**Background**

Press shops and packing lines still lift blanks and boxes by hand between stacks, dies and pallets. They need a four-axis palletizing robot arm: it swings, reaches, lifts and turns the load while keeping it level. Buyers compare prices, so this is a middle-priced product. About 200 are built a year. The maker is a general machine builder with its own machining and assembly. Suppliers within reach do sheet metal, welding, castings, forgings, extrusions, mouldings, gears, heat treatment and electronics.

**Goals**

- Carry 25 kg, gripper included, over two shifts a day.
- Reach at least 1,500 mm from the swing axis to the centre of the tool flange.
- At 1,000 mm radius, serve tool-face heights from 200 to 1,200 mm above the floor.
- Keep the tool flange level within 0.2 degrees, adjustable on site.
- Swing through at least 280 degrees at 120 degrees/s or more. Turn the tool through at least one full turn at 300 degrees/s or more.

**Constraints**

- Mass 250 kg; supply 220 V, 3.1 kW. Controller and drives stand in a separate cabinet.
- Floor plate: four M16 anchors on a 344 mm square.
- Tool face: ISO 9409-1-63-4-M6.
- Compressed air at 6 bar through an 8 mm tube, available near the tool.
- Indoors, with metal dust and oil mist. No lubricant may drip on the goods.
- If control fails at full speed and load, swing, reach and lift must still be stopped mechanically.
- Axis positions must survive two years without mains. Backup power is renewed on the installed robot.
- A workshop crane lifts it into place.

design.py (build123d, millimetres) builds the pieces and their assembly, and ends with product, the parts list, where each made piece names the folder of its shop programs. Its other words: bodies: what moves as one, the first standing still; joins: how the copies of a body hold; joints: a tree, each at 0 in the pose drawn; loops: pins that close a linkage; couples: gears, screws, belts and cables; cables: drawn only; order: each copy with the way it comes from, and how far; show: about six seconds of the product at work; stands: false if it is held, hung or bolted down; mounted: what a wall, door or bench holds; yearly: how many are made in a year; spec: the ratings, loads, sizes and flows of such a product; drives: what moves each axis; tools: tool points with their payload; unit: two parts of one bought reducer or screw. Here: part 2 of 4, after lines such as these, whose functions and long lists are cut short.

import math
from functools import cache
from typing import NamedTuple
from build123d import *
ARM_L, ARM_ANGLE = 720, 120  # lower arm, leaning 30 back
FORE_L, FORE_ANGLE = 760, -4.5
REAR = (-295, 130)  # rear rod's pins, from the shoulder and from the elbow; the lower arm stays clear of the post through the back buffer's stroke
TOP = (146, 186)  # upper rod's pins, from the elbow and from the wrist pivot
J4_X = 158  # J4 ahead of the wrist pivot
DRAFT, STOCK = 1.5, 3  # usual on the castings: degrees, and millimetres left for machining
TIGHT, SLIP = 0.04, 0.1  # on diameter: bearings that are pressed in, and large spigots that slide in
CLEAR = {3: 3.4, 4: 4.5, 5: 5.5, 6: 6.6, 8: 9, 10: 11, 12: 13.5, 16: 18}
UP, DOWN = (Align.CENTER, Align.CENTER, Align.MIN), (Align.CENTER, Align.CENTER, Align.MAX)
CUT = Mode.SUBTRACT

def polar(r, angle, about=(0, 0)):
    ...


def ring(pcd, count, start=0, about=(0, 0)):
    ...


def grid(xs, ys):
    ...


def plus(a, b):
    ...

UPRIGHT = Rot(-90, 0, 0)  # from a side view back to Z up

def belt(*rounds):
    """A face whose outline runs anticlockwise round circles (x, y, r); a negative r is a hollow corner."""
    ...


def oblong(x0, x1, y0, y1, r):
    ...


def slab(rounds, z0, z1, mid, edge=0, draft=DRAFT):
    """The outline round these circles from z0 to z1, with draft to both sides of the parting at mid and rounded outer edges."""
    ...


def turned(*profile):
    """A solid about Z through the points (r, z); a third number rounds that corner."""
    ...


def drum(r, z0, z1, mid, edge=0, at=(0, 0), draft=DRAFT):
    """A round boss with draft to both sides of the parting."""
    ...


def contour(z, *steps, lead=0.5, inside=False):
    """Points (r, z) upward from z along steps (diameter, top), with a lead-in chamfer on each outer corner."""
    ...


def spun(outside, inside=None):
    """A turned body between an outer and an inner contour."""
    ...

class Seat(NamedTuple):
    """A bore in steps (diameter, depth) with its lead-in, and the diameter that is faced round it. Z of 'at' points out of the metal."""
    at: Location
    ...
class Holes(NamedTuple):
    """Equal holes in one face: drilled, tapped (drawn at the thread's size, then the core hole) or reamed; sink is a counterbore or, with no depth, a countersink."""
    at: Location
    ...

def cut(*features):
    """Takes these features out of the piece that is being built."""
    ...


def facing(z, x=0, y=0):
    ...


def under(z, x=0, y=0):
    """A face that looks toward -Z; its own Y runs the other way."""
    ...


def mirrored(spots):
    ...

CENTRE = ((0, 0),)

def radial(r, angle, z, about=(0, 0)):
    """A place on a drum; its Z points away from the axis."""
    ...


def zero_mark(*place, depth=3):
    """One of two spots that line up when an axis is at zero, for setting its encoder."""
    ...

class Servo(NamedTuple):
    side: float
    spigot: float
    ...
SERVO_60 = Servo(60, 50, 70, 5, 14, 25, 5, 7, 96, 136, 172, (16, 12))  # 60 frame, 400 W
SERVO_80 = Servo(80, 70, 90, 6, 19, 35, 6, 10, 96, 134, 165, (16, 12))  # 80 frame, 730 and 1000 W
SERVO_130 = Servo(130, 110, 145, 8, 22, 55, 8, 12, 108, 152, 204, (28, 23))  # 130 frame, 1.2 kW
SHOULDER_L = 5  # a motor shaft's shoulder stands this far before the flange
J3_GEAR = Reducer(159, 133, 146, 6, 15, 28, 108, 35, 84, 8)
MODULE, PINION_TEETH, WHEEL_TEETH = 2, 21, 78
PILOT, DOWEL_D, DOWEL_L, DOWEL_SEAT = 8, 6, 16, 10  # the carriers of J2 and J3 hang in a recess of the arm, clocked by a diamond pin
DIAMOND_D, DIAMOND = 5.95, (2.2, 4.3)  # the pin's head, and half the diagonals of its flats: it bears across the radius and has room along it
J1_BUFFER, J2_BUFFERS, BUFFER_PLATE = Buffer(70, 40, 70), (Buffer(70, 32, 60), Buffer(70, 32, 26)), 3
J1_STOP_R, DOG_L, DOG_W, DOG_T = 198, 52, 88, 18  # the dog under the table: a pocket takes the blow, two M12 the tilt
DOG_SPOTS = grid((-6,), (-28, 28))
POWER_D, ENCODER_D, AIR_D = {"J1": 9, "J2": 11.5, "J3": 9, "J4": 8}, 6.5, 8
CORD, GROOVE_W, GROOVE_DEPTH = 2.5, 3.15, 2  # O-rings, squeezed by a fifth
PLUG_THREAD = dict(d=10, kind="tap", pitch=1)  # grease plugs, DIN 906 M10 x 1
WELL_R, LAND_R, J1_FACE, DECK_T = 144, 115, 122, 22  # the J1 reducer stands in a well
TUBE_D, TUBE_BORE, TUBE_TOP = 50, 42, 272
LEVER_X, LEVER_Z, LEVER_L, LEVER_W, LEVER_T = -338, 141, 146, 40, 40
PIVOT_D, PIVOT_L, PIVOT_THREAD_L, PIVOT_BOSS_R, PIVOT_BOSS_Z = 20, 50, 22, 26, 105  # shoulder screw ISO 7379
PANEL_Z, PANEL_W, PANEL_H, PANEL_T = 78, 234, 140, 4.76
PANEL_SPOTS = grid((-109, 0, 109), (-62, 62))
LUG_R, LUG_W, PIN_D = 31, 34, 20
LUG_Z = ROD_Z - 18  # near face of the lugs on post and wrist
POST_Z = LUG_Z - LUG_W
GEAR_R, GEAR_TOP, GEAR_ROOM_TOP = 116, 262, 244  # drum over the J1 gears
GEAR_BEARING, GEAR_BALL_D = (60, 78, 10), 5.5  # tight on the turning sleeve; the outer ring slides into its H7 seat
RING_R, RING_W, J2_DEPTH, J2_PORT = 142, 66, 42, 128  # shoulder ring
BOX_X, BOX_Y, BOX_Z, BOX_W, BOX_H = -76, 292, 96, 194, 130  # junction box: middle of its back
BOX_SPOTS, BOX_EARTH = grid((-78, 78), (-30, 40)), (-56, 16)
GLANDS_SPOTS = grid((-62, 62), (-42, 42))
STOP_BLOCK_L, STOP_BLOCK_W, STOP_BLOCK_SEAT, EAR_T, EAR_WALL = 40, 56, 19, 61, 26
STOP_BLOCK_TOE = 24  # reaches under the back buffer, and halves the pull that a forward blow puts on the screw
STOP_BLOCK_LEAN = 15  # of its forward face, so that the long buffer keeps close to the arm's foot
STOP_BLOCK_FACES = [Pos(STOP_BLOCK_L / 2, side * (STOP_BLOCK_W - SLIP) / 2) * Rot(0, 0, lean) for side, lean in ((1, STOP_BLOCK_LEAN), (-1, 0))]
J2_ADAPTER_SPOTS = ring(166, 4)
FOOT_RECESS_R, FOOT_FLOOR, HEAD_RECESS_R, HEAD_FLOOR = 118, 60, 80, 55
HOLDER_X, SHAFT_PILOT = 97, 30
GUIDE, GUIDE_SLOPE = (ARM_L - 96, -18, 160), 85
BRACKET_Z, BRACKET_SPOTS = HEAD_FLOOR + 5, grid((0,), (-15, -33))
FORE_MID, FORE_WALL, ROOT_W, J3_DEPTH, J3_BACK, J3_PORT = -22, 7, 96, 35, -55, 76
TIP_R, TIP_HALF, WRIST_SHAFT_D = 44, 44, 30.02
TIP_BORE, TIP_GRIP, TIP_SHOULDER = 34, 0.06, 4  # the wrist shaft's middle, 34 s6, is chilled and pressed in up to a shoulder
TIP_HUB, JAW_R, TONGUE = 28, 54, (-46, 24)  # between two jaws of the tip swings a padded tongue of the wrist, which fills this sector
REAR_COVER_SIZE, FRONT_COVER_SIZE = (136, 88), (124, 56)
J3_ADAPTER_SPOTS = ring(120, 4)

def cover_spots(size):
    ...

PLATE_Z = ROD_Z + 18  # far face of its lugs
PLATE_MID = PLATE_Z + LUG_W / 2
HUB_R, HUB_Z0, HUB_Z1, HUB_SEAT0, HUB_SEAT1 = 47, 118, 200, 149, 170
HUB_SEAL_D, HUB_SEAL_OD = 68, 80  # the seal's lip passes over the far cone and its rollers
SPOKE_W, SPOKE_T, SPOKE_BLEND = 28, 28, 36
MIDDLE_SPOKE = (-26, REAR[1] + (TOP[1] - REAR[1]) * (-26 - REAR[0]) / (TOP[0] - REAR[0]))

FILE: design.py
PLATE_HOLDER = (-84, REAR[1] + (TOP[1] - REAR[1]) * (-84 - REAR[0]) / (TOP[0] - REAR[0]))
HUB_CAP_SPOTS = ring(80, 4, 45)

PLATE_HUB_FAR = Seat(under(HUB_Z0), ((HUB_SEAL_OD, 9), (HUB_SEAL_D + 4, 12), (68 - TIGHT, HUB_SEAT0 - HUB_Z0), (61, HUB_SEAT1 - HUB_Z0 + STOCK + 1)), 2 * HUB_R + 8)
PLATE_HUB_NEAR = Seat(facing(HUB_Z1), ((68 - TIGHT, HUB_Z1 - HUB_SEAT1),), 2 * HUB_R + 8)
PLATE_LUGS_FAR = [Seat(under(PLATE_Z, *pin), (), 2 * LUG_R + 10) for pin in (TOP, REAR)]
PLATE_LUGS_NEAR = [Seat(facing(PLATE_Z + LUG_W, *pin), (), 2 * LUG_R + 10) for pin in (TOP, REAR)]
PLATE_BORES = Holes(under(PLATE_Z), mirrored((TOP, REAR)), PIN_D, LUG_W + STOCK, "ream", (PIN_D + 1.6,))
PLATE_CAP_SCREWS = Holes(facing(HUB_Z1), HUB_CAP_SPOTS, 4, 10, "tap")
PLATE_HOLDER_PAD = Seat(facing(PLATE_MID + SPOKE_T / 2 + 2, *PLATE_HOLDER), (), 36)
PLATE_HOLDER_SCREW = Holes(PLATE_HOLDER_PAD.at, CENTRE, 6, 13, "tap")


def spoke(a, b, ends, halves):
    """The outline of a spoke from a to b, with these half widths, that blends into a round of these radii at each end."""
    length, at = math.dist(a, b), Pos(*a) * Rot(0, 0, math.degrees(math.atan2(b[1] - a[1], b[0] - a[0])))
    (x0, y0), (x1, y1) = ((math.sqrt((r + SPOKE_BLEND) ** 2 - (half + SPOKE_BLEND) ** 2) + 2, half + SPOKE_BLEND) for r, half in zip(ends, halves))
    rounds = (0, 0, ends[0]), (x0, -y0, -SPOKE_BLEND), (length - x1, -y1, -SPOKE_BLEND), (length, 0, ends[1]), (length - x1, y1, -SPOKE_BLEND), (x0, y0, -SPOKE_BLEND)
    return tuple((*tuple((at * Pos(x, y)).position)[:2], r) for x, y, r in rounds)


@cache
def plate_body():
    half, hub, eye = SPOKE_W / 2, HUB_R - 4, LUG_R - 3
    spokes = [(spoke((0, 0), pin, (hub - slim, eye - slim), (half + 4, half + 1)), slim) for pin, slim in ((TOP, 0), (REAR, 0.5))]
    spokes += [(spoke(REAR, TOP, (eye - 1, eye - 1), (half - 0.5, half - 0.5)), 1), (spoke((0, 0), MIDDLE_SPOKE, (hub - 2, half - 1.5), (half + 1, half - 2)), 3)]
    bar = Pos(*MIDDLE_SPOKE) * Rot(0, 0, math.degrees(math.atan2(TOP[1] - REAR[1], TOP[0] - REAR[0])))
    with BuildPart() as body:
        for rounds, slim in spokes:
            add(slab(rounds, PLATE_MID - SPOKE_T / 2 + slim, PLATE_MID + SPOKE_T / 2 - slim, PLATE_MID, 5, 4))
        blend = (0, -44, 9), (34, -38, -22), (38, -3, 9), (-38, -3, 9), (-34, -38, -22)  # of the middle spoke into the top bar
        add(bar * slab(blend, PLATE_MID - SPOKE_T / 2 + 4, PLATE_MID + SPOKE_T / 2 - 4, PLATE_MID, 5, 4))
        add(drum(HUB_R, HUB_Z0 - STOCK, HUB_Z1 + STOCK, PLATE_MID))
        for pin in (TOP, REAR):
            add(drum(LUG_R + 1, PLATE_Z - STOCK, PLATE_Z + LUG_W + STOCK, PLATE_MID, 0, pin, 3))
        add(drum(12, PLATE_MID, PLATE_HOLDER_PAD.at.position.Z + 2, PLATE_MID, 0, PLATE_HOLDER, 3))
    return body.part


def make_triangle_plate():
    with BuildPart() as plate:
        add(plate_body())
        cut(PLATE_HUB_FAR, PLATE_HUB_NEAR, *PLATE_LUGS_FAR, *PLATE_LUGS_NEAR, PLATE_BORES, PLATE_CAP_SCREWS, PLATE_HOLDER_PAD, PLATE_HOLDER_SCREW)
    return plate.part


# ---------------------------------------------------------------- wrist
WRIST_R, WRIST_SOLE, WRIST_FLOOR, WRIST_RIM = 93, -50, -26, -4
CHEEK_R, CHEEK_Z0, CHEEK_Z1, CHEEK_SEAT, CHEEK_BORE = 46, 47, 82, 58, 55
J4_D, J4_PCD = 122, 166
J4_AT = Pos(J4_X, 0) * UPRIGHT
CAP_SPOTS = ring(72, 4, 45)
WINDOW = ((98, 34, 7), (178, 32, 7), (158, 114, 6))
TONGUE_R, TONGUE_PAD_T, TONGUE_PAD_L = TIP_HUB + 4, 18, 76  # a pad takes 70 J in 8 degrees, with 8.5 kN in the upper rod
TONGUE_FACES = [Rot(0, 0, edge) * Pos(0, side * TONGUE_PAD_T) for edge, side in zip(TONGUE, (1, -1))]

WRIST_J4 = Seat(J4_AT * under(WRIST_SOLE), ((J4_D, WRIST_FLOOR - WRIST_SOLE + 1),), 2 * WRIST_R + 8)
WRIST_J4_SCREWS = Holes(WRIST_J4.at, ring(J4_PCD, 16, 11.25), 6, 14, "tap")
WRIST_CHEEKS = [Seat(at, ((CHEEK_BORE, CHEEK_Z1 - CHEEK_Z0 + 1),), 2 * CHEEK_R + 4) for at in (facing(CHEEK_Z1), under(-CHEEK_Z1))]
WRIST_CAP_SCREWS = [Holes(cheek.at, CAP_SPOTS, 5, 12, "tap") for cheek in WRIST_CHEEKS]
WRIST_LUG = Seat(facing(LUG_Z, *TOP), (), 2 * LUG_R + 10)
WRIST_LUG_BACK = Seat(under(POST_Z, *TOP), (), 44)
WRIST_BORE = Holes(WRIST_LUG.at, CENTRE, PIN_D, LUG_W + STOCK, "ream", (PIN_D + 1.6,))


@cache
def wrist_body():
    front, sole = J4_X + WRIST_R + 4, WRIST_SOLE + 8 - 0.5
    with BuildPart() as body:
        add(slab(((0, 0, CHEEK_R - 14), (30, sole, 8), (front + 40, sole, 8), (front + 40, WRIST_RIM - 14, 8), (J4_X + 130, 68, -76), (*TOP, LUG_R - 6), (-18, 82, -46)), 0, 100, 0, 0, 1))
        add(slab(((0, 0, CHEEK_R - 14), (30, sole, 8), (front, sole, 8), (front, WRIST_RIM - 10, 10), (120, 4, 20)), -100, 0, 0, 0, 1))
        add(UPRIGHT * slab(((-60, 67, 10), (-60, -67, 10), (J4_X, 0, WRIST_R)), WRIST_SOLE - 10, 240, WRIST_SOLE - 10, 0, 0), mode=Mode.INTERSECT)
        add(J4_AT * drum(WRIST_R - 1, WRIST_SOLE - 10, WRIST_SOLE + 4, WRIST_SOLE + 4, draft=0) & slab(oblong(0, 300, WRIST_SOLE - STOCK - 0.4, 0, 5), -100, 100, 0, 0, 1))
        add(drum(CHEEK_R, -CHEEK_Z1 - STOCK, CHEEK_Z1 + STOCK, 0, draft=1))
        add(drum(LUG_R + 2, 0, LUG_Z + STOCK, 0, 0, TOP, 1))
        add(slab(WINDOW, 50, 102, 102, 0, 2), mode=CUT)
    return body.part


@cache
def wrist_room():
    """The fork's gap, the tub round the J4 drive and the cored bores."""
    with BuildPart() as room:
        add(UPRIGHT * slab(((30, 52, 12), (30, -52, 12), (J4_X, 0, WRIST_R - 14)), WRIST_FLOOR, 240, WRIST_FLOOR, 0, 0))
        add(slab(oblong(-80, 300, -70, 260, 5), POST_Z + 4, 120, 120, 0, 0), mode=CUT)  # the frame that carries the rod lug
        add(slab(oblong(-80, 300, 30, 260, 5), -30, 48, 48, 0, 0) - J4_AT * drum(WRIST_R - 2, -60, 300, -60, draft=0))
        add(drum(LUG_R + 12, -10, POST_Z + 4, -10, 0, TOP, 0))
        add(drum(19, POST_Z - STOCK, 120, 120, 0, TOP, 0), mode=CUT)
        add(drum(CHEEK_R + 1, -120, 120, 0, draft=0), mode=CUT)
        add(UPRIGHT * slab(oblong(-70, 52, -CHEEK_Z0, CHEEK_Z0, 5), WRIST_SOLE - 20, 120, 120, 0, 0))
        low, high = ([(*tuple((face * Pos(r, 0)).position)[:2], 0) for r in (TONGUE_R, JAW_R + 12)] for face in TONGUE_FACES)
        add(slab((*low, (84, WRIST_FLOOR - 4, 0), *high[::-1]), -CHEEK_Z0 - 3, CHEEK_Z0 + 3, -CHEEK_Z0 - 3, 0, 0), mode=CUT)  # the stop tongue
        add(J4_AT * drum(J4_D / 2 - STOCK, WRIST_SOLE - 20, 0, 0, draft=0))
        add(drum(CHEEK_BORE / 2 - STOCK, -CHEEK_Z1 - 10, CHEEK_Z1 + 10, 0, draft=0))
    return room.part


def make_wrist():
    with BuildPart() as wrist:
        add(wrist_body())
        add(wrist_room(), mode=CUT)
        cut(WRIST_J4, WRIST_J4_SCREWS, *WRIST_CHEEKS, *WRIST_CAP_SCREWS, WRIST_LUG, WRIST_LUG_BACK, WRIST_BORE)
    return wrist.part


# ---------------------------------------------------------------- levelling rods
EYE_R, EYE_HALF, EYE_SHOULDER = 30, 16, 3
NECK_D, SLEEVE_D, SLEEVE_X0, SLEEVE_X1, SOCKET_L = 26, 34, 55, 108, 42
ROD_D, ROD_WALL, ROD_NUT_T = 24, 4, 12
ROD_PITCHES = (2, 1.5)  # of a tube's two ends: one turn of it sets the centres by 0.5, to level the tool; two nuts lock it
ROD_START, ROD_THREAD_L = SLEEVE_X1 - SOCKET_L + 12, SOCKET_L + ROD_NUT_T  # the tube can be screwed 10 either way
BALL_OD, BALL_W, CLIP_GROOVE, CLIP_W = 42, 12, 44.5, 1.85  # two bearings 6004 behind a circlip DIN 472
CLIP_Z = EYE_SHOULDER - EYE_HALF + 2 * BALL_W

EYE_SEAT = Seat(facing(EYE_HALF), ((BALL_OD - TIGHT / 2, 2 * EYE_HALF - EYE_SHOULDER), (36, 2 * EYE_HALF + 2)), 2 * EYE_R + 8, 0.5)
EYE_BACK = Seat(under(-EYE_HALF), (), 2 * EYE_R + 8)
EYE_SOCKETS = [Holes(Pos(SLEEVE_X1, 0) * Rot(0, 90, 0), CENTRE, ROD_D, SOCKET_L, "tap", pitch=pitch) for pitch in ROD_PITCHES]
EYE_END = Seat(EYE_SOCKETS[0].at, (), SLEEVE_D + 4)


@cache
def eye_body():
    with BuildPart() as body:
        add(drum(EYE_R, -EYE_HALF - 1, EYE_HALF + 1, 0, draft=2))
        add(Rot(0, 90, 0) * turned((0, 0), (NECK_D / 2, 0), (NECK_D / 2, SLEEVE_X0 - 4, 4), (SLEEVE_D / 2, SLEEVE_X0, 3), (SLEEVE_D / 2, SLEEVE_X1 + 1), (0, SLEEVE_X1 + 2.5)))
    return body.part


def rod_eye(socket):
    with BuildPart() as eye:
        add(eye_body())
        cut(EYE_SEAT, EYE_BACK, EYE_END, socket)
        with Locations((0, 0, CLIP_Z)):
            Cylinder(CLIP_GROOVE / 2, CLIP_W, align=UP, mode=CUT)
    return eye.part


def make_rod_eye():
    return rod_eye(EYE_SOCKETS[0])


def make_fine_rod_eye():
    return rod_eye(EYE_SOCKETS[1])


def rod_tube(centres):
    with BuildPart() as tube:
        with BuildSketch(Plane.YZ.offset(ROD_START)):
            Circle(ROD_D / 2)
            Circle(ROD_D / 2 - ROD_WALL, mode=CUT)
        extrude(amount=centres - 2 * ROD_START)
    return tube.part


def make_rear_rod_tube():
    return rod_tube(ARM_L)


def make_upper_rod_tube():
    return rod_tube(FORE_L)


# ---------------------------------------------------------------- rod pins
PIN_HEAD_D, PIN_HEAD_H, SPACER_L, END_PLATE_D, END_PLATE_T = 26, 4, 5, 32, 7
PIN_END = EYE_SHOULDER - EYE_HALF - SPACER_L - LUG_W + 1  # short of the lug's face, so that the screw clamps the stack
PIN_OUT = contour(PIN_END, (PIN_D - 0.03, EYE_SHOULDER - EYE_HALF - 1), (PIN_D, CLIP_Z), (PIN_HEAD_D, CLIP_Z + PIN_HEAD_H))
PIN_THREAD = Holes(under(PIN_END), CENTRE, 8, 16, "tap")
SPACER_OUT, SPACER_IN = contour(0, (PIN_HEAD_D, SPACER_L), lead=0.3), contour(0, (PIN_D + 0.2, SPACER_L), inside=True)
END_PLATE_OUT, END_PLATE_HOLE = contour(0, (END_PLATE_D, END_PLATE_T), lead=1), Holes(facing(END_PLATE_T), CENTRE, CLEAR[8], END_PLATE_T, sink=(18,))


def lathed(outside, inside=None, *features):
    with BuildPart() as piece:
        add(spun(outside, inside))
        cut(*features)
    return piece.part


def make_rod_pin():
    return lathed(PIN_OUT, None, PIN_THREAD)


def make_rod_spacer():
    return lathed(SPACER_OUT, SPACER_IN)


def make_pin_end_plate():
    return lathed(END_PLATE_OUT, None, END_PLATE_HOLE)


# ---------------------------------------------------------------- cable tube and spur gears of J1, stops of J1 and J2
TUBE_OUT = contour(J1_FACE - DECK_T - 6, (56, J1_FACE - DECK_T), (TUBE_D + 0.07, J1_FACE), (TUBE_D - 0.1, TUBE_TOP), lead=1)
TUBE_IN = contour(J1_FACE - DECK_T - 6, (TUBE_BORE, TUBE_TOP), lead=1, inside=True)
WHEEL_Z, WHEEL_W, WHEEL_BORE, BACKLASH = 224, 14, 64, 0.1
WHEEL_OUT, WHEEL_IN = contour(0, (MODULE * (WHEEL_TEETH + 2), WHEEL_W)), contour(0, (WHEEL_BORE, WHEEL_W), inside=True)
WHEEL_SCREWS = Holes(facing(WHEEL_W), ring(84, 6), CLEAR[6], WHEEL_W, sink=(11, 6.5))
PINION_W, PINION_L, PINION_HUB = 18, 35, 34
PINION_OUT, PINION_IN = contour(0, (MODULE * (PINION_TEETH + 2), PINION_W), (PINION_HUB, PINION_L)), contour(0, (SERVO_80.shaft, PINION_L), inside=True)
KEY_RISE = {5: 2.3, 6: 2.8, 8: 3.3}  # keyways in hubs, DIN 6885
DOG_CORNER, NOSE_W, NOSE_H, NOSE_ANGLE = 10, 22, 24, 6  # the nose is a wedge, so that it meets the lever squarely
DOG_HOLES = Holes(facing(DOG_T), DOG_SPOTS, CLEAR[12], DOG_T, sink=(20, 12.5))
HORN_R, HORN_Y, NECK_R = 16, 20, 10  # the lever's head has a round horn for each way
LEVER = ((0, 0, LEVER_W / 2 - SLIP), (LEVER_L - HORN_R - NECK_R, SLIP - LEVER_W / 2 - NECK_R, -NECK_R), (LEVER_L, -HORN_Y, HORN_R), (LEVER_L, HORN_Y, HORN_R),
         (LEVER_L - HORN_R - NECK_R, LEVER_W / 2 - SLIP + NECK_R, -NECK_R))
LEVER_BORE = Holes(facing(LEVER_T), CENTRE, PIVOT_D, LEVER_T, "ream", (PIVOT_D + 1.6,))
STOP_BLOCK_H = STOP_BLOCK_SEAT + 4 + J2_BUFFERS[0].long
STOP_BLOCK = tuple(tuple((STOP_BLOCK_FACES[k] * Pos(-along, 0)).position)[:2] for k, along in ((1, STOP_BLOCK_L), (1, 0), (0, 0), (0, STOP_BLOCK_L / math.cos(math.radians(STOP_BLOCK_LEAN)))))
STOP_BLOCK_FOOT = tuple((x, y - STOP_BLOCK_TOE if y < 0 else (STOP_BLOCK_W - SLIP) / 2) for x, y in STOP_BLOCK)  # both flanks lie flat on the walls of the slot
STOP_BLOCK_FOOT_T = STOP_BLOCK_SEAT + 3
STOP_BLOCK_HOLE = Holes(facing(STOP_BLOCK_H), CENTRE, CLEAR[16], STOP_BLOCK_H, sink=(26, 19))
STOP_BLOCK_BUFFERS = [Holes(face * Pos(b.wide / 2 - STOP_BLOCK_L, 0, STOP_BLOCK_H - b.long / 2) * Rot(-90 * side, 0, 0) * Rot(0, 0, 90), CENTRE, 5, 8.2, "tap")
                      for side, face, b in zip((1, -1), STOP_BLOCK_FACES, J2_BUFFERS)]


def tooth_gaps(teeth):
    """The gaps between involute teeth of 20 degrees, with a tooth on X."""
    pitch_r, angle = MODULE * teeth / 2, math.radians(20)
    base, root, tip = pitch_r * math.cos(angle), pitch_r - 1.25 * MODULE, pitch_r + MODULE + 0.2

    def flank(r, side):
        a = math.acos(min(base / r, 1))
        return polar(r, side * math.degrees((math.pi * MODULE / 2 + BACKLASH) / (2 * pitch_r) + math.tan(a) - a - math.tan(angle) + angle))

    low = max(base, root + 0.6)
    radii = [low + (tip - low) * f for f in (0, 0.15, 0.4, 0.7, 1)]
    with BuildSketch() as gap:
        with BuildLine():
            left, right = (Spline(*(flank(r, side) for r in radii)) for side in (1, -1))
            floor = (left @ 0).Y - 0.35
            Polyline(left @ 0, (root, floor), (root, -floor), right @ 0)
            Polyline(left @ 1, (tip + 1, 0), right @ 1)
        make_face()
    return [Rot(0, 0, 360 * (k + 0.5) / teeth) * gap.face() for k in range(teeth)]


def keyway(shaft, key, z0, z1):
    with Locations((0, 0, z0)):
        Box(shaft / 2 + KEY_RISE[key], key, z1 - z0, align=(Align.MIN, Align.CENTER, Align.MIN), mode=CUT)


def make_cable_tube():
    return lathed(TUBE_OUT, TUBE_IN)


def make_centre_gear():
    with BuildPart() as gear:
        add(spun(WHEEL_OUT, WHEEL_IN))
        cut(WHEEL_SCREWS)
        extrude(tooth_gaps(WHEEL_TEETH), WHEEL_W, dir=(0, 0, 1), mode=CUT)
    return gear.part


def make_pinion():
    with BuildPart() as pinion:
        add(spun(PINION_OUT, PINION_IN))
        keyway(SERVO_80.shaft, SERVO_80.key, 0, PINION_L)
        extrude(tooth_gaps(PINION_TEETH), PINION_W, dir=(0, 0, 1), mode=CUT)
    return pinion.part


def nose_outline():
    slope = math.tan(math.radians(NOSE_ANGLE))
    return [(u * DOG_L / 2, v * (NOSE_W + u * DOG_L * slope) / 2) for u, v in ((-1, -1), (1, -1), (1, 1), (-1, 1))]


def make_stop_dog():
    with BuildPart() as dog:
        with BuildSketch():
            RectangleRounded(DOG_L, DOG_W - SLIP, DOG_CORNER)
        extrude(amount=DOG_T)
        with BuildSketch(Plane.XY.offset(DOG_T)):
            Polygon(*nose_outline(), align=None)
        extrude(amount=NOSE_H)
        cut(DOG_HOLES)
    return dog.part


def make_stop_lever():
    with BuildPart() as lever:
        extrude(belt(*LEVER), LEVER_T)
        cut(LEVER_BORE)
    return lever.part


def make_stop_block():
    with BuildPart() as block:
        with BuildSketch():
            Polygon(*STOP_BLOCK, align=None)
        extrude(amount=STOP_BLOCK_H)
        with BuildSketch():
            Polygon(*STOP_BLOCK_FOOT, align=None)
        extrude(amount=STOP_BLOCK_FOOT_T)
        cut(STOP_BLOCK_HOLE, *STOP_BLOCK_BUFFERS)
    return block.part


# ---------------------------------------------------------------- motor adapters of J2 and J3
class Adapter(NamedTuple):
    servo: Servo
    d: float
    thick: float
    port: float
    spigot_l: float
    seal_od: float
    sleeve: float  # the input gear's running diameter
    spots: tuple
    weep_l: float  # length of the weep groove, from the axis

    def outside(self):
        return contour(-self.spigot_l, (self.port - SLIP, 0), (self.d, self.thick), lead=1)

    def seal_z(self):
        return 7.5 - self.spigot_l

    def inside(self):
        return contour(-self.spigot_l, (self.seal_od, self.seal_z()), (self.sleeve + 6, self.thick - 4), (self.servo.spigot, self.thick), inside=True)

    def groove_z(self):
        return -self.spigot_l / 2

    def screws(self):
        return Holes(facing(self.thick), self.spots, CLEAR[self.servo.screw], self.thick)

    def motor_screws(self):
        return Holes(facing(self.thick), self.servo.spots(), self.servo.screw, self.thick, "tap")

    def weep(self):
        return facing(self.thick) * Rot(0, 0, WEEP_ANGLE)


WEEP_W, WEEP_DEPTH, WEEP_ANGLE = 8, 6, 67.5  # a groove under the motor's flange leads down whatever passes the lip seal: at J2 into the open, at J3 to a cup
SEAL_WASHER_T = 1  # a bonded seal under the head of each input gear's screw shuts the way through the gear
J2_ADAPTER = Adapter(SERVO_130, 190, 16, J2_PORT, 14, 62, 40, J2_ADAPTER_SPOTS, 190)
J3_ADAPTER = Adapter(SERVO_80, 138, 14, J3_PORT, 12, 47, 30, J3_ADAPTER_SPOTS, 37)  # its groove ends under the motor's flange
# A way drilled from the rim, and plugged there, joins J3's groove to the thread of the drip cup beside the motor
DRIP_PLUG = Holes(radial(J3_ADAPTER.d / 2 + 1, WEEP_ANGLE, J3_ADAPTER.thick / 2), CENTRE, 8, 10, "tap", pitch=1)
DRIP_WAY = Holes(DRIP_PLUG.at, CENTRE, 6, 40)
DRIP_CUP = Holes(facing(J3_ADAPTER.thick, *polar(55, WEEP_ANGLE)), CENTRE, 8, 6, "tap", pitch=1)


def groove(d, root, z, width):
    add(turned((root / 2, z - width / 2), (d / 2 + 1, z - width / 2), (d / 2 + 1, z + width / 2), (root / 2, z + width / 2)), mode=CUT)


def adapter(a):
    with BuildPart() as plate:
        add(spun(a.outside(), a.inside()))
        groove(a.port, a.port - 2 * GROOVE_DEPTH, a.groove_z(), GROOVE_W)
        cut(a.screws(), a.motor_screws())
        with Locations(a.weep()):
            Box(a.weep_l, WEEP_W, WEEP_DEPTH, align=(Align.MIN, Align.CENTER, Align.MAX), mode=CUT)
    return plate.part


def make_j2_adapter():
    return adapter(J2_ADAPTER)


def make_j3_adapter():
    with BuildPart() as plate:
        add(adapter(J3_ADAPTER))
        for hole in (DRIP_CUP, DRIP_PLUG, DRIP_WAY):
            cut(hole)
    return plate.part


# ---------------------------------------------------------------- elbow shaft, wrist shaft and their caps
class Taper(NamedTuple):
    bore: float
    od: float
    width: float
    cup: float
    roller: float
    count: int
    angle: float
    lean: float
    apex: float
    slant: float


TAPER_32008 = Taper(40, 68, 19, 14.5, 6.6, 22, 13.86, 12.36, -114.3, 126.16)
TAPER_32006 = Taper(30, 55, 17, 13, 5.9, 19, 16, 14.06, -76.84, 87.45)
ELBOW_FLANGE, NUT_Z, NUT_D = 14, HUB_SEAT1 + TAPER_32008.width, 40
NUT_FACE, NUT_OD, NUT_T = 50, 58, 9  # KM8: its face covers the cone's abutment of 46
ELBOW_SEAT, ELBOW_SLIDE = TAPER_32008.bore + TIGHT / 2, TAPER_32008.bore - 0.02  # the far cone is pressed on; the near one slides, and the nut clamps it against the spacer
CONE_GAP = HUB_SEAT1 - HUB_SEAT0  # the spacer between the cones is faced to suit, and so sets their preload
CONE_SPACER_OUT, CONE_SPACER_IN = contour(0, (46, CONE_GAP), lead=0.3), contour(0, (TAPER_32008.bore + 0.2, CONE_GAP), inside=True)
ELBOW_OUT = contour(HEAD_FLOOR - 4, (SHAFT_PILOT - 0.03, HEAD_FLOOR), (108, HEAD_FLOOR + ELBOW_FLANGE), (HUB_SEAL_D, HUB_Z0 + 10), (50, HUB_SEAT0 - TAPER_32008.width), (ELBOW_SEAT, HUB_SEAT0),
                    (ELBOW_SLIDE, NUT_Z - 2), (NUT_D - SLIP, HUB_Z1 - 1), lead=1)
ELBOW_RELIEF = (NUT_D - 2.4, NUT_Z - 0.5, 3)
HOLDING_SPOTS = J3_GEAR.output_spots()[::4]  # three screws hold the forearm by themselves; the shaft's flange passes over their heads
ELBOW_SCREWS = Holes(facing(HEAD_FLOOR + ELBOW_FLANGE), tuple(spot for spot in J3_GEAR.output_spots() if spot not in HOLDING_SPOTS), CLEAR[8], ELBOW_FLANGE)
ELBOW_HEADS = Holes(ELBOW_SCREWS.at, HOLDING_SPOTS, 14, ELBOW_FLANGE)
ELBOW_PLUG = Holes(radial(HUB_SEAL_D / 2, 0, 102), CENTRE, depth=12, **PLUG_THREAD)  # old grease leaves the J3 reducer through the shaft
ELBOW_WAY, ELBOW_BORE = Holes(ELBOW_PLUG.at, CENTRE, 9, HUB_SEAL_D / 2), Holes(under(HEAD_FLOOR - 4), CENTRE, 10, 56)
HUB_CAP_T, WRIST_CAP_T = 5, 6
HUB_CAP_OUT, HUB_CAP_RECESS = contour(-3, (68 - TIGHT - SLIP, 0), (2 * HUB_R - 2, HUB_CAP_T)), (62, 3.5)
HUB_CAP_HOLES = Holes(facing(HUB_CAP_T), HUB_CAP_SPOTS, CLEAR[4], HUB_CAP_T, sink=(9,))
WRIST_BEARING_Z = CHEEK_SEAT + TAPER_32006.width
SHIM_T = 0.5  # under each wrist cap; picked from 0.1 to 1 to set the bearings' preload and the wrist's place
WRIST_CAP_OUT, WRIST_CAP_RECESS = contour(WRIST_BEARING_Z + SHIM_T - CHEEK_Z1, (CHEEK_BORE - 0.06, 0), (88, WRIST_CAP_T)), (46, 4)
WRIST_CAP_HOLES = Holes(facing(WRIST_CAP_T), CAP_SPOTS, CLEAR[5], WRIST_CAP_T, sink=(11.2,))
WRIST_SHAFT_STEPS = (WRIST_SHAFT_D, TIP_SHOULDER - TIP_HALF), (TIP_BORE + TIP_GRIP, TIP_HALF - 1), (WRIST_SHAFT_D, WRIST_BEARING_Z - 1)
WRIST_SHAFT_OUT = contour(1 - WRIST_BEARING_Z, *WRIST_SHAFT_STEPS, lead=0.6)
WRIST_TRACK = 40  # the wrist seals run on this diameter
SLEEVE_OUT, SLEEVE_IN = contour(0, (WRIST_TRACK, CHEEK_SEAT - TIP_HALF)), contour(0, (WRIST_SHAFT_D + TIGHT, CHEEK_SEAT - TIP_HALF), lead=0.3, inside=True)


def make_elbow_shaft():
    with BuildPart() as shaft:
        add(spun(ELBOW_OUT))
        groove(NUT_D, *ELBOW_RELIEF)
        cut(ELBOW_SCREWS, ELBOW_HEADS, ELBOW_PLUG, ELBOW_BORE)
        cut(ELBOW_WAY)
    return shaft.part


def make_bearing_spacer():
    return lathed(CONE_SPACER_OUT, CONE_SPACER_IN)


def make_hub_cap():
    return lathed(HUB_CAP_OUT, None, Seat(under(HUB_CAP_OUT[0][1]), (HUB_CAP_RECESS,), lead=0), HUB_CAP_HOLES)


def make_wrist_cap():
    return lathed(WRIST_CAP_OUT, None, Seat(under(WRIST_CAP_OUT[0][1]), (WRIST_CAP_RECESS,), lead=0), WRIST_CAP_HOLES)


def make_wrist_shaft():
    return lathed(WRIST_SHAFT_OUT)


def make_seal_sleeve():
    return lathed(SLEEVE_OUT, SLEEVE_IN)


# ---------------------------------------------------------------- J4 cartridge; Z up from the wrist pivot
SPLINE_Z, SPLINE_D, SPLINE_W, SPLINE_PCD = 5, 110, 14, 100  # strain wave set, size 32
WAVE_PD, WAVE_HUB, CUP_L, CUP_BOSS, CUP_BORE, CUP_BOSS_T = 81.3, 6.2, 23.8, 52, 26, 6.8
CUP_SPOTS, SPLINE_SPOTS = ring(40, 8), ring(SPLINE_PCD, 12, 15)
ROLLER_Z, ROLLER_ID, ROLLER_OD, ROLLER_W = -96, 55, 120, 15  # crossed roller bearing
ROLLER_OUTER, ROLLER_INNER = ring(105, 8), ring(65, 8, 22.5)
J4_FLANGE_T, J4_BOTTOM, TOOL_FACE, SPOOL_END = 10, -98, -132, -114
J4_OUT = contour(J4_BOTTOM, (152, WRIST_SOLE - J4_FLANGE_T), (182, WRIST_SOLE), (J4_D - SLIP, SPLINE_Z + 5), lead=1)
J4_SEAL_Z, J4_SEAL_OD = ROLLER_Z + ROLLER_W + 2, 72  # a shaft seal over the bearing is the floor of the grease chamber
J4_IN = contour(J4_BOTTOM, (ROLLER_OD, ROLLER_Z + ROLLER_W), (92, J4_SEAL_Z), (J4_SEAL_OD, J4_SEAL_Z + 8), (64, J4_SEAL_Z + 10), (86, SPLINE_Z), (SPLINE_D, SPLINE_Z + 5), inside=True)
J4_FLANGE_HOLES = Holes(under(WRIST_SOLE - J4_FLANGE_T), WRIST_J4_SCREWS.spots, CLEAR[6], J4_FLANGE_T)
J4_ROLLER_SCREWS = Holes(under(ROLLER_Z + ROLLER_W), ROLLER_OUTER, 5, 13, "tap")
J4_SPLINE_SCREWS = Holes(facing(SPLINE_Z), SPLINE_SPOTS, 5, 12, "tap")
J4_PLUG = Holes(radial(76, 112.5, J4_SEAL_Z + 13), CENTRE, depth=12, **PLUG_THREAD)  # old grease leaves just over the seal
J4_WAY, J4_MARK, TOOL_MARK = Holes(J4_PLUG.at, CENTRE, 5, 36), zero_mark(76, 0, J4_BOTTOM + 6), zero_mark(73, 0, SPOOL_END + 1)
J4_MOTOR_T = WAVE_HUB + SHOULDER_L  # adapter over the circular spline
J4_ADAPTER_OUT = contour(-5, (J4_D - 2, J4_MOTOR_T))
J4_ADAPTER_IN = contour(-5, (SPLINE_D + 0.04, 0), (86, 1.5), (SERVO_60.spigot, J4_MOTOR_T), lead=0.4, inside=True)
J4_ADAPTER_HOLES = Holes(facing(J4_MOTOR_T), SPLINE_SPOTS, CLEAR[5], J4_MOTOR_T)
J4_MOTOR_SCREWS = Holes(facing(J4_MOTOR_T), SERVO_60.spots(), 5, J4_MOTOR_T - 1.5, "tap")
J4_INLET = Holes(facing(J4_MOTOR_T, 37), CENTRE, depth=J4_MOTOR_T - 1.5, **PLUG_THREAD)  # new grease enters over the wave generator and the teeth
SPOOL_D = 76
SPOOL_OUT = contour(SPOOL_END, (SPOOL_D - 0.03, ROLLER_Z), (ROLLER_ID, ROLLER_Z + ROLLER_W), (CUP_BOSS, SPLINE_Z - CUP_L), (CUP_BORE, SPLINE_Z - CUP_L + 4))
SPOOL_HOLES = Holes(under(SPOOL_END), ROLLER_INNER, CLEAR[5], ROLLER_Z - SPOOL_END)
SPOOL_CUP_SCREWS = Holes(facing(SPLINE_Z - CUP_L), CUP_SPOTS, 5, 11, "tap")
# Tool face to ISO 9409-1-63-4-M6: recess 40 H7, four M6 and a 6 H7 pin hole on a circle of 63.
TOOL_OUT = contour(TOOL_FACE, (122, -118), (146, J4_BOTTOM - 2), lead=1)
TOOL_IN = contour(TOOL_FACE, (40, TOOL_FACE + 7), (30, SPOOL_END), (SPOOL_D, SPOOL_END + 3), (134, J4_BOTTOM - 2), inside=True)
TOOL_SCREWS = Holes(under(TOOL_FACE), ring(63, 4, 45), 6, 12, "tap")
TOOL_PIN = Holes(under(TOOL_FACE), (polar(31.5, 0),), 6, 8, "ream")
TOOL_HOLES = Holes(under(TOOL_FACE), ROLLER_INNER, CLEAR[5], SPOOL_END - TOOL_FACE, sink=(9.5, 6))

def make_j4_housing():
    with BuildPart() as housing:
        add(spun(J4_OUT, J4_IN))
        cut(J4_FLANGE_HOLES, J4_ROLLER_SCREWS, J4_SPLINE_SCREWS, J4_PLUG)
        cut(J4_WAY, J4_MARK)
    return housing.part


def make_j4_adapter():
    return lathed(J4_ADAPTER_OUT, J4_ADAPTER_IN, J4_ADAPTER_HOLES, J4_MOTOR_SCREWS, J4_INLET)


def make_j4_output_shaft():
    return lathed(SPOOL_OUT, None, SPOOL_HOLES, SPOOL_CUP_SCREWS)


def make_tool_flange():
    return lathed(TOOL_OUT, TOOL_IN, TOOL_SCREWS, TOOL_PIN, TOOL_HOLES, TOOL_MARK)


# ---------------------------------------------------------------- sheet metal
GLAND_D, CONDUIT_THREAD, UNION_D, CONDUIT_D = 20, 32, 14, 30
BOX_T, BOX_BEND, BOX_DEPTH, BOX_ELBOW = 1.52, 2, 60, (34, 31)  # the conduit leaves the front wall: height, and out from the back
GASKET_T, GASKET_ROOM, GASKET_W = 4, 2.7, 9  # foam in the lid, squeezed by a third on the box's rim
LID_Z, LID_W, LID_LIP, LID_EARTH = BOX_DEPTH + BOX_T, BOX_W + 6, 14, (-40, 36)
BOX_RIM, BOX_HALF, BOX_WALL_Y = LID_Z - GASKET_ROOM, BOX_H / 2 - 3, BOX_H / 2 - 6  # top and bottom wall stand inside the folded back, for a fillet weld all round
ENTRY, ENTRY_D = (40, 17), 40  # the leads from the deck enter through a rubber plate, which grips and seals each
ENTRY_LEADS = tuple(zip((POWER_D["J3"], ENCODER_D, ENCODER_D, AIR_D, POWER_D["J4"]), ring(23, 5, 162)))
COVER_T = 3.04
TURRET_GLANDS = grid((-24, 24), (-17, 17))
GLAND_PLATE_SIZE = (140, 100)
REAR_GLANDS, REAR_FITTING = ((34, -17), (34, 17)), (-26, 0)
FRONT_GLANDS, FRONT_UNION = ((-1, 0), (30, 0)), (-31, 0)
PANEL_UNION, EARTH = (10, 10), (8, 36)
HATCH, HATCH_SIZE, HATCH_WINDOW = (-55, 0), (96, 126), (86, 100)  # cells and board come out with a cover of their own, while the panel and its wiring stay
HATCH_SPOTS, CELLS, BOARD = grid((-36, 36), (-57, 57)), (0, -19), (0, 29)
BRACKET_T, BRACKET_BEND, BRACKET_W, BRACKET_FOOT = 4.76, 5, 26, 41
BRACKET_H, BRACKET_HOLES = GUIDE[2] - BRACKET_Z + 13, Holes(facing(BRACKET_T), BRACKET_SPOTS, CLEAR[6], BRACKET_T)
BRACKET_THREAD = Holes(Pos(0, 0, GUIDE[2] - BRACKET_Z) * Rot(90, 0, 0), CENTRE, 6, BRACKET_T, "tap")
CELL_D, CELL_L, STRAP_T, STRAP_W, STRAP_FOOT = 26, 50, 1.21, 24, 13
PAD_T, PAD_ROOM = 3, 2  # foam tape lines the strap and its tabs: it grips and insulates the cells
STRAP_H, TAB_W, TAB_DROP, TAB_HALF = CELL_D + PAD_ROOM, 40, 9, CELL_L / 2 + PAD_ROOM + STRAP_T  # tabs over the cells' ends
STRAP_HALF = CELL_D + 0.5 + STRAP_T
STRAP_SPOTS = grid((-STRAP_HALF - 8, STRAP_HALF + 8), (0,))
BOARD_SIZE, BOARD_T, BOARD_SPOTS, BOARD_LIFT = (56, 36), 1.6, grid((-24, 24), (-14, 14)), 10


class Blank(NamedTuple):
    """A flat cover: its size, its holes as (diameter, places), and cut-outs."""
    size: tuple
    holes: tuple
    windows: tuple = ()


class Socket(NamedTuple):
    """A heavy-duty connector's bulkhead housing: its place on the panel, the length between its screws, and its contacts."""
    at: tuple
    length: float
    contacts: tuple

    def spots(self):
        return grid((-self.length / 2, self.length / 2), (-16, 16))

    def window(self):
        return self.length - 21, 35


SOCKETS = Socket((54, -33), 103, (8, 4)), Socket((66, 33), 70, (6, 4))  # size 16 B for power and 6 B for signals, 66 apart for the hoods' levers


def around(centres, spots):
    return tuple(plus(centre, spot) for centre in centres for spot in spots)


PANEL_THREADS = Holes(facing(PANEL_T), tuple(plus(s.at, spot) for s in SOCKETS for spot in s.spots()) + around((HATCH,), HATCH_SPOTS) + (EARTH,), 4, PANEL_T, "tap")
PANEL = Blank((PANEL_W, PANEL_H), ((CLEAR[6], PANEL_SPOTS), (UNION_D + 0.5, (PANEL_UNION,))), (*((s.at, s.window()) for s in SOCKETS), (HATCH, HATCH_WINDOW)))
HATCH_PLATE = Blank(HATCH_SIZE, ((CLEAR[4], HATCH_SPOTS),))
HATCH_THREADS = Holes(facing(PANEL_T), around((CELLS,), STRAP_SPOTS), 4, PANEL_T, "tap")
HATCH_STANDOFFS = Holes(facing(PANEL_T), around((BOARD,), BOARD_SPOTS), 4.2, PANEL_T)
GLAND_PLATE = Blank(GLAND_PLATE_SIZE, ((CLEAR[5], GLANDS_SPOTS), (GLAND_D + 0.5, TURRET_GLANDS)))
REAR_PLATE = Blank(REAR_COVER_SIZE, ((CLEAR[5], cover_spots(REAR_COVER_SIZE)), (GLAND_D + 0.5, REAR_GLANDS), (CONDUIT_THREAD + 0.5, (REAR_FITTING,))))
FRONT_PLATE = Blank(FRONT_COVER_SIZE, ((CLEAR[5], cover_spots(FRONT_COVER_SIZE)), (GLAND_D + 0.5, FRONT_GLANDS), (UNION_D + 0.5, (FRONT_UNION,))))


def cover(blank, *features, thick=COVER_T):
    with BuildPart() as plate:
        with BuildSketch():
            RectangleRounded(*blank.size, 8)
            for d, spots in blank.holes:
                with Locations(*spots):
                    Circle(d / 2, mode=CUT)
            for at, size in blank.windows:
                with Locations(at):
                    RectangleRounded(*size, 2, mode=CUT)
        extrude(amount=thick)
        cut(*features)
    return plate.part


def make_connector_panel():
    return cover(PANEL, PANEL_THREADS, thick=PANEL_T)


def make_battery_cover():
    return cover(HATCH_PLATE, HATCH_THREADS, HATCH_STANDOFFS, thick=PANEL_T)


def make_gland_plate():
    return cover(GLAND_PLATE)


def make_rear_cable_cover():
    return cover(REAR_PLATE)


def make_front_cable_cover():
    return cover(FRONT_PLATE)


def bent(middle, thick, radius):
    """The section of a strip that is bent along this middle line."""
    with BuildSketch() as section:
        with BuildLine():
            FilletPolyline(*middle, radius=radius + thick / 2)
        trace(line_width=thick)
    return section.sketch


def make_conduit_bracket():
    mid = BRACKET_T / 2
    with BuildPart() as bracket:
        extrude(Plane.YZ * bent(((-BRACKET_FOOT, mid), (mid, mid), (mid, BRACKET_H)), BRACKET_T, BRACKET_BEND), BRACKET_W / 2, both=True)
        cut(BRACKET_HOLES, BRACKET_THREAD)
    return bracket.part


def make_junction_box():
    x = BOX_W / 2 - BOX_T / 2
    with BuildPart() as box:
        extrude(Plane.XZ * bent(((-x, BOX_RIM), (-x, BOX_T / 2), (x, BOX_T / 2), (x, BOX_RIM)), BOX_T, BOX_BEND), BOX_HALF, both=True)
        cut(Holes(facing(BOX_T), (BOX_EARTH,), CLEAR[4], BOX_T), Holes(facing(BOX_T), (ENTRY,), ENTRY_D, BOX_T))
        cut(Holes(facing(BOX_T), BOX_SPOTS + CENTRE, CLEAR[6], BOX_T), Holes(Pos(BOX_W / 2, *BOX_ELBOW) * Rot(0, 90, 0), CENTRE, CONDUIT_THREAD + 0.5, BOX_T))
    return box.part


BOX_WALL_SIZE = (BOX_W - 2 * BOX_T, BOX_RIM - BOX_T)


def make_junction_box_wall():
    with BuildPart() as wall:
        with BuildSketch() as blank:
            Rectangle(*BOX_WALL_SIZE)
            fillet(blank.vertices().group_by(Axis.Y)[0], BOX_BEND)
        extrude(amount=BOX_T)
    return wall.part


def make_junction_box_lid():
    y, z = BOX_H / 2 - BOX_T / 2, LID_Z + BOX_T / 2
    with BuildPart() as lid:
        extrude(Plane.YZ * bent(((-y, LID_Z - LID_LIP), (-y, z), (y, z), (y, LID_Z - LID_LIP)), BOX_T, BOX_BEND), LID_W / 2, both=True)
        cut(Holes(facing(LID_Z + BOX_T), CENTRE, CLEAR[6], BOX_T), Holes(facing(LID_Z + BOX_T), (LID_EARTH,), 4, BOX_T))
    return lid.part


def make_lid_gasket():
    length, height = LID_W - 1, 2 * BOX_WALL_Y + 4
    with BuildPart() as gasket:
        with BuildSketch(Plane.XY.offset(LID_Z)):
            Rectangle(length, height)
            Rectangle(length - 2 * GASKET_W, height - 2 * GASKET_W, mode=CUT)
        extrude(amount=-GASKET_T)
    return gasket.part


def make_cell_strap():
    x, y, low, high = STRAP_HALF - STRAP_T / 2, TAB_HALF - STRAP_T / 2, STRAP_T / 2, STRAP_H + STRAP_T / 2
    with BuildPart() as strap:
        extrude(Plane.XZ * bent(((-STRAP_HALF - STRAP_FOOT, low), (-x, low), (-x, high), (x, high), (x, low), (STRAP_HALF + STRAP_FOOT, low)), STRAP_T, STRAP_T), STRAP_W / 2, both=True)
        extrude(Plane.YZ * bent(((-y, STRAP_H - TAB_DROP), (-y, high), (y, high), (y, STRAP_H - TAB_DROP)), STRAP_T, STRAP_T), TAB_W / 2, both=True)
        cut(Holes(facing(STRAP_T), STRAP_SPOTS, CLEAR[4], STRAP_T))
    return strap.part


def make_cell_pad():
    y, low, high = TAB_HALF - STRAP_T - PAD_T / 2, STRAP_H - TAB_DROP, STRAP_H - PAD_T / 2
    with BuildPart() as pad:
        extrude(Plane.YZ * bent(((-y, low), (-y, high), (y, high), (y, low)), PAD_T, 0.5), TAB_W / 2, both=True)
    return pad.part


def make_battery_board():
    with BuildPart() as board:
        with BuildSketch():
            Rectangle(*BOARD_SIZE)
            with Locations(*BOARD_SPOTS):
                Circle(1.6, mode=CUT)
        extrude(amount=BOARD_T)
    return board.part


# ---------------------------------------------------------------- bought: servo motors; the flange lies on Z = 0, the shaft points down
SOCKET_H, ROTOR_SHAFT_THREAD = 20, 16


def servo_section(m):
    with BuildSketch() as section:
        Rectangle(m.side, m.side)
        Circle(m.pcd / 2 + 1, mode=Mode.INTERSECT)
        with Locations(*m.spots()):
            Circle(m.screw + 1, mode=CUT)  # room for the screws and their key
    return section.sketch


def socket_places(m):
    """Power and brake socket on the stator, encoder socket on the cap; Z of each points out."""
    return [Pos(x, 0, z) * Rot(0, 90, 0) for x, z in ((m.side / 2, m.stator_l - 22), (0.38 * m.side, (m.brake_l + m.length) / 2))]


def socket(m, k):
    d = m.sockets[k]
    with Locations(socket_places(m)[k]):
        with Locations((0, 0, 6)):
            Box(d + 6, d + 6, 12, align=DOWN)
        Cylinder(d / 2, SOCKET_H, align=UP)


@cache
def servo_stator(m):
    with BuildPart() as stator:
        with BuildSketch():
            Rectangle(m.side, m.side)
            Circle(m.pcd / 2 + 1.3 * m.screw, mode=Mode.INTERSECT)
        extrude(amount=m.flange)
        extrude(servo_section(m), m.stator_l)
        add(spun(contour(-3, (m.spigot - 0.02, 0))))
        socket(m, 0)
        add(spun(contour(-3, (m.shaft + 6.2, m.flange + 6), (0.55 * m.side + 1, m.stator_l - 8), (m.shaft + 0.2, m.stator_l), lead=0.05, inside=True)), mode=CUT)
        cut(Holes(facing(m.flange), m.spots(), CLEAR[m.screw], m.flange))
    return stator.part


@cache
def servo_rotor(m):
    with BuildPart() as rotor:
        add(spun(contour(-m.shaft_l, (m.shaft, -SHOULDER_L), (m.shaft + 6, m.flange + 7), (0.55 * m.side, m.stator_l - 9), (m.shaft, m.stator_l + 4), (0.56 * m.side, m.stator_l + 9),
                         (m.shaft, m.brake_l + 8), (0.4 * m.side, m.brake_l + 10))))  # shaft, magnets, brake disc and code disc
        with Locations((0, 0, 2 - m.shaft_l)):
            Box(m.shaft / 2 + KEY_RISE[m.key] - 0.3, m.key - 0.02, m.shaft_l - SHOULDER_L - 4, align=(Align.MIN, Align.CENTER, Align.MIN))
        cut(Holes(under(-m.shaft_l), CENTRE, min(m.screw, 6), ROTOR_SHAFT_THREAD))
    return rotor.part


@cache
def servo_brake(m):
    with BuildPart() as brake:
        extrude(Pos(0, 0, m.stator_l) * servo_section(m), m.brake_l - m.stator_l)
        add(drum(0.29 * m.side, m.stator_l, m.stator_l + 9.5, m.stator_l, draft=0), mode=CUT)
        Hole(m.shaft / 2 + 1, m.length)
    return brake.part


@cache
def servo_encoder(m):
    r = 0.38 * m.side
    with BuildPart() as encoder:
        add(turned((0, m.brake_l), (r, m.brake_l), (r, m.length, 5), (0, m.length)))
        socket(m, 1)
        add(drum(r - 7, m.brake_l, m.brake_l + 12, m.brake_l, draft=0), mode=CUT)
    return encoder.part


def plug_length(d):
    return 2 * d + 12


def motor_plug(joint, k):
    """A keyed round plug on its socket, for power (0) or encoder (1); its gland fits the cable."""
    d = SERVOS[joint].sockets[k]
    length = plug_length(d)
    with BuildPart() as plug:
        add(spun(contour(10, (d + 7, SOCKET_H + 6), (d + 2, length - 8), (d + 4, length), (0.6 * d + 5, length + 10))))
        Cylinder(d / 2, SOCKET_H, align=UP, mode=CUT)
        cut(Holes(facing(length + 10), CENTRE, (ENCODER_D if k else POWER_D[joint]) + 0.3, 10))
    return plug.part


# ---------------------------------------------------------------- bought: reducers
def main_bearing(g, r, depth):
    """The two rows of the unit's angular contact bearing, as ridges on the carrier and tracks in the case."""
    return [p for z in (8 - g.back, g.output - 17) for p in ((r, z - depth), (r + depth, z), (r, z + depth))]


@cache
def reducer_case(g):
    r, front = g.output_d / 2 + 0.1, g.output - PILOT - 2
    with BuildPart() as case:
        add(spun(contour(-g.back, (g.spigot - 0.03, 0), (g.flange_d, g.flange), (g.spigot, front), lead=1), ((r, -g.back), *main_bearing(g, r, 4), (r, front))))
        groove(g.spigot, g.spigot - 2 * GROOVE_DEPTH, -8, GROOVE_W)
        cut(Holes(facing(g.flange), g.spots(), CLEAR[g.screw], g.flange))
    return case.part


@cache
def reducer_carrier(g, *bores, dowel=True):
    r = g.output_d / 2 - 0.015
    with BuildPart() as carrier:
        add(spun(((r, -g.back), *main_bearing(g, r, 4), (r, g.output - 1), (r - 1, g.output)), contour(-g.back, *bores, inside=True)))
        cut(Holes(facing(g.output), g.output_spots(), g.output_screw, 2.2 * g.output_screw))
        if dowel:
            cut(Holes(facing(g.output), ((g.output_pcd / 2, 0),), DOWEL_D + 0.02, DOWEL_L - DOWEL_SEAT + 2))
    return carrier.part


def make_diamond_pin():
    across, along = DIAMOND
    with BuildPart() as pin:
        add(spun(contour(0, (DOWEL_D + TIGHT / 2, DOWEL_SEAT), (DIAMOND_D, DOWEL_L), lead=0.6)))
        with BuildSketch(Plane.XY.offset(DOWEL_SEAT)):
            Circle(DOWEL_D)
            Polygon((across, 0), (0, along), (-across, 0), (0, -along), align=None, mode=CUT)
        extrude(amount=DOWEL_L - DOWEL_SEAT, mode=CUT)
    return pin.part


def make_j1_input_sleeve():
    top = GEAR_ROOM_TOP
    return lathed(contour(160, (65.8, WHEEL_Z - 12), (100, WHEEL_Z), (WHEEL_BORE - 0.02, top), (60, top + 10)), contour(160, (54, top + 10), inside=True), Holes(facing(WHEEL_Z), WHEEL_SCREWS.spots, 6, 12))


INPUT_STEM = 37  # an input gear's toothed end, beyond the motor shaft


def input_gear(a, stem):
    m = a.servo
    with BuildPart() as gear:
        add(spun(contour(-m.shaft_l - INPUT_STEM, (stem, -m.shaft_l - 4), (a.sleeve, -SHOULDER_L), lead=1), contour(-m.shaft_l - INPUT_STEM, (CLEAR[6], -m.shaft_l - 0.5), (m.shaft, -SHOULDER_L), lead=0.3, inside=True)))
        keyway(m.shaft, m.key, -m.shaft_l, 0)
    return gear.part


def make_circular_spline():
    return lathed(contour(0, (SPLINE_D, SPLINE_W), lead=1), contour(0, (WAVE_PD + 0.2, SPLINE_W), lead=0.2, inside=True), Holes(facing(SPLINE_W), SPLINE_SPOTS, CLEAR[5], SPLINE_W))


def make_flexspline():
    r, b, low = WAVE_PD / 2 - 0.3, CUP_BOSS / 2, -CUP_L
    with BuildPart() as cup:
        add(turned((CUP_BORE / 2, low), (b, low), (b, low + 0.5), (r - 4, low + 0.5), (r - 0.5, low + 4), (r - 0.5, -1), (r, 0), (r, SPLINE_W), (r - 1.5, SPLINE_W), (r - 1.5, low + 4.5),
                   (r - 4.5, low + 1.5), (b, low + 1.5), (b, low + CUP_BOSS_T), (CUP_BORE / 2, low + CUP_BOSS_T)))
        cut(Holes(facing(low + CUP_BOSS_T), CUP_SPOTS, CLEAR[5], CUP_BOSS_T))
    return cup.part


def make_wave_generator():
    r, top = 0.475 * WAVE_PD, SPLINE_W - 0.3
    with BuildPart() as plug:
        add(turned((7, 0), (r, 0), (r, top), (r - 3, top), (r - 3, 7), (r - 7.5, 7), (r - 7.5, top), (15.7, top), (15.7, SPLINE_W + WAVE_HUB), (7, SPLINE_W + WAVE_HUB)))
        keyway(SERVO_60.shaft, SERVO_60.key, 0, SPLINE_W + WAVE_HUB)
    return plug.part


def make_crossed_roller_outer():
    with BuildPart() as outer:
        add(spun(contour(0, (ROLLER_OD, ROLLER_W), lead=0.75), ((42.75, 0), (42.75, 3.25), (47, 7.5), (42.75, 11.75), (42.75, ROLLER_W))))
        cut(Holes(under(0), ROLLER_OUTER, CLEAR[5], ROLLER_W, sink=(9.5, 5.4)))
    return outer.part


def make_crossed_roller_inner():
    return lathed(((42.25, 0), (42.25, 3.25), (42.5, 3.25), (46.75, 7.5), (42.5, 11.75), (42.25, 11.75), (42.25, ROLLER_W)), contour(0, (ROLLER_ID, ROLLER_W), lead=0.75, inside=True),
                  Holes(under(0), ROLLER_INNER, 5, ROLLER_W))


# ---------------------------------------------------------------- bought: bearings and seals
@cache
def taper_cup(b):
    slope = math.tan(math.radians(b.angle))
    return turned((0.06 - b.apex * slope, 0), (b.od / 2, 0, 1), (b.od / 2, b.cup), (0.06 + (b.cup - b.apex) * slope, b.cup))


@cache
def taper_cone(b):
    half = math.radians(b.angle - b.lean)
    slope, long, low, high = math.tan(math.radians(b.lean) - half), 0.68 * b.width, 0.13 * b.width, 0.81 * b.width
    r0, r1 = ((z - b.apex) * slope + 0.3 for z in (low, high))
    with BuildPart() as cone:
        add(turned((b.bore / 2, 0), (r0 + 0.5, 0), (r0 + 0.5, low), (r0, low), (r1, high + 0.4), (r1 + 2, high + 0.4), (r1 + 2, b.width), (b.bore / 2, b.width, 1)))
        with Locations(*(Rot(0, 0, 360 * k / b.count) * Pos(0, 0, b.apex) * Rot(0, b.lean, 0) * Pos(0, 0, b.slant) for k in range(b.count))):
            Cone((b.slant - long / 2) * math.tan(half), (b.slant + long / 2) * math.tan(half), long - 1)
    return cone.part


@cache
def ball_ring(bore, od, width, inner):
    """One ring of a sealed ball bearing; the balls and seals are drawn with the outer one."""
    split = bore + 0.32 * (od - bore)
    return spun(contour(0, (split if inner else od, width), lead=0.3), contour(0, (bore if inner else split + 0.1, width), lead=0.3, inside=True))


def gear_bearing_ring(inner):
    """One ring of the centre gear's deep groove bearing; the row of balls is drawn with the outer one, and holds it along the axis."""
    bore, od, width = GEAR_BEARING
    with BuildPart() as race:
        add(ball_ring(bore, od, width, inner))
        with Locations((0, 0, width / 2)):
            Torus((bore + od) / 4, GEAR_BALL_D / 2 + 0.04 * inner, mode=CUT if inner else Mode.ADD)
    return race.part


@cache
def shaft_seal(d, od, w):
    """The air side lies on Z = 0."""
    r, h = d / 2, (od - d) / 2
    rim = ((0.93, 0), (1, 0.1), (1, 0.9), (0.93, 1), (0.76, 1), (0.72, 0.95), (0.72, 0.28))
    lip = ((0.3, 0.28), (0.25, 0.42), (0.3, 0.56), (0.4, 0.62), (0.4, 0.88), (0.3, 0.95), (0.23, 0.95), (0, 0.72), (0.205, 0.28), (0.22, 0))
    return turned(*((r + a * h, b * w) for a, b in rim), *((r + a * w, b * w) for a, b in lip))


def o_ring(bore):
    with BuildPart() as cord:
        Torus((bore + CORD) / 2, CORD / 2)
    return cord.part


def spigot_ring(d):
    return o_ring(d - 2 * GROOVE_DEPTH)


def make_circlip():
    r = CLIP_GROOVE / 2
    with BuildPart() as clip:
        with BuildSketch():
            Circle(r)
            with Locations((0, -0.8)):
                Circle(r - 3.3, mode=CUT)
            with Locations((5, 3.4 - r), (-5, 3.4 - r)):
                Circle(2.6)
                Circle(1.2, mode=CUT)
            Rectangle(5.4, 2 * r, align=(Align.CENTER, Align.MAX), mode=CUT)
        extrude(amount=1.75)
    return clip.part


def make_shaft_nut():
    with BuildPart() as nut:
        add(spun(contour(0, (NUT_FACE, 1.5), (NUT_OD, NUT_T)), contour(0, (NUT_D, NUT_T), inside=True)))
        with PolarLocations(NUT_OD / 2, 4):
            Box(5, 6, 20, mode=CUT)
    return nut.part


# ---------------------------------------------------------------- bought: fasteners and fittings
CAP_HEADS = {4: (7, 3), 5: (8.5, 4), 6: (10, 5), 8: (13, 6), 10: (16, 8), 12: (18, 10), 16: (24, 14)}  # head, key
BUTTON_HEADS = {3: (5.7, 1.65, 2), 4: (7.6, 2.2, 2.5), 5: (9.5, 2.75, 3), 6: (10.5, 3.3, 4)}


def hexagon(flats, z0, z1, mode=Mode.ADD):
    extrude(Pos(0, 0, z0) * Face(Wire.make_polygon([polar(flats / math.sqrt(3), 60 * k) for k in range(6)])), z1 - z0, dir=(0, 0, 1), mode=mode)


@cache
def screw(standard, d, length):
    """The face that bears on the work lies on Z = 0; a countersunk head and a set screw end there."""
    tip = ((0, -length), (0.42 * d, -length), (d / 2, 0.08 * d - length))
    if standard == "ISO4762":
        (head, key), top = CAP_HEADS[d], d
        profile = ((d / 2, 0), (head / 2, 0), (head / 2, 0.9 * d), (head / 2 - 0.1 * d, d))
    elif standard == "ISO7380":
        head, top, key = BUTTON_HEADS[d]
        profile = ((d / 2, 0), (head / 2, 0), (head / 2, 0.15 * top), (0.45 * head, 0.4 * top), (0.65 * key, top))
    elif standard == "ISO10642":
        key, top, profile = 0.6 * d, 0, ((d / 2, -0.62 * d), (1.12 * d, 0))
    else:
        key, top, profile = 0.5 * d, 0, ((d / 2, 0),)
    with BuildPart() as body:
        add(turned(*tip, *profile, (0, top)))
        hexagon(key, top - (0.55 * top or 0.44 * d), top, CUT)
    return body.part


def washer(d, od, thick):
    return turned((d / 2, 0), (od / 2, 0), (od / 2, thick), (d / 2, thick))


def thin_nut(d, flats, thick):
    with BuildPart() as nut:
        hexagon(flats, 0, thick)
        Hole(d / 2)
    return nut.part


TOOTHED_T, LUG_T, WASHER_T = 0.5, 0.8, 2  # toothed washer, earth lug and M10 washer


def make_earth_lug():
    with BuildPart() as lug:
        add(slab(((0, 0, 4), (0, -9, 2)), 0, LUG_T, 0, 0, 0))
        with Locations(Pos(0, -12, 2.2) * Rot(90, 0, 0)):
            Cylinder(2.2, 8)
        Hole(2.15)
    return lug.part
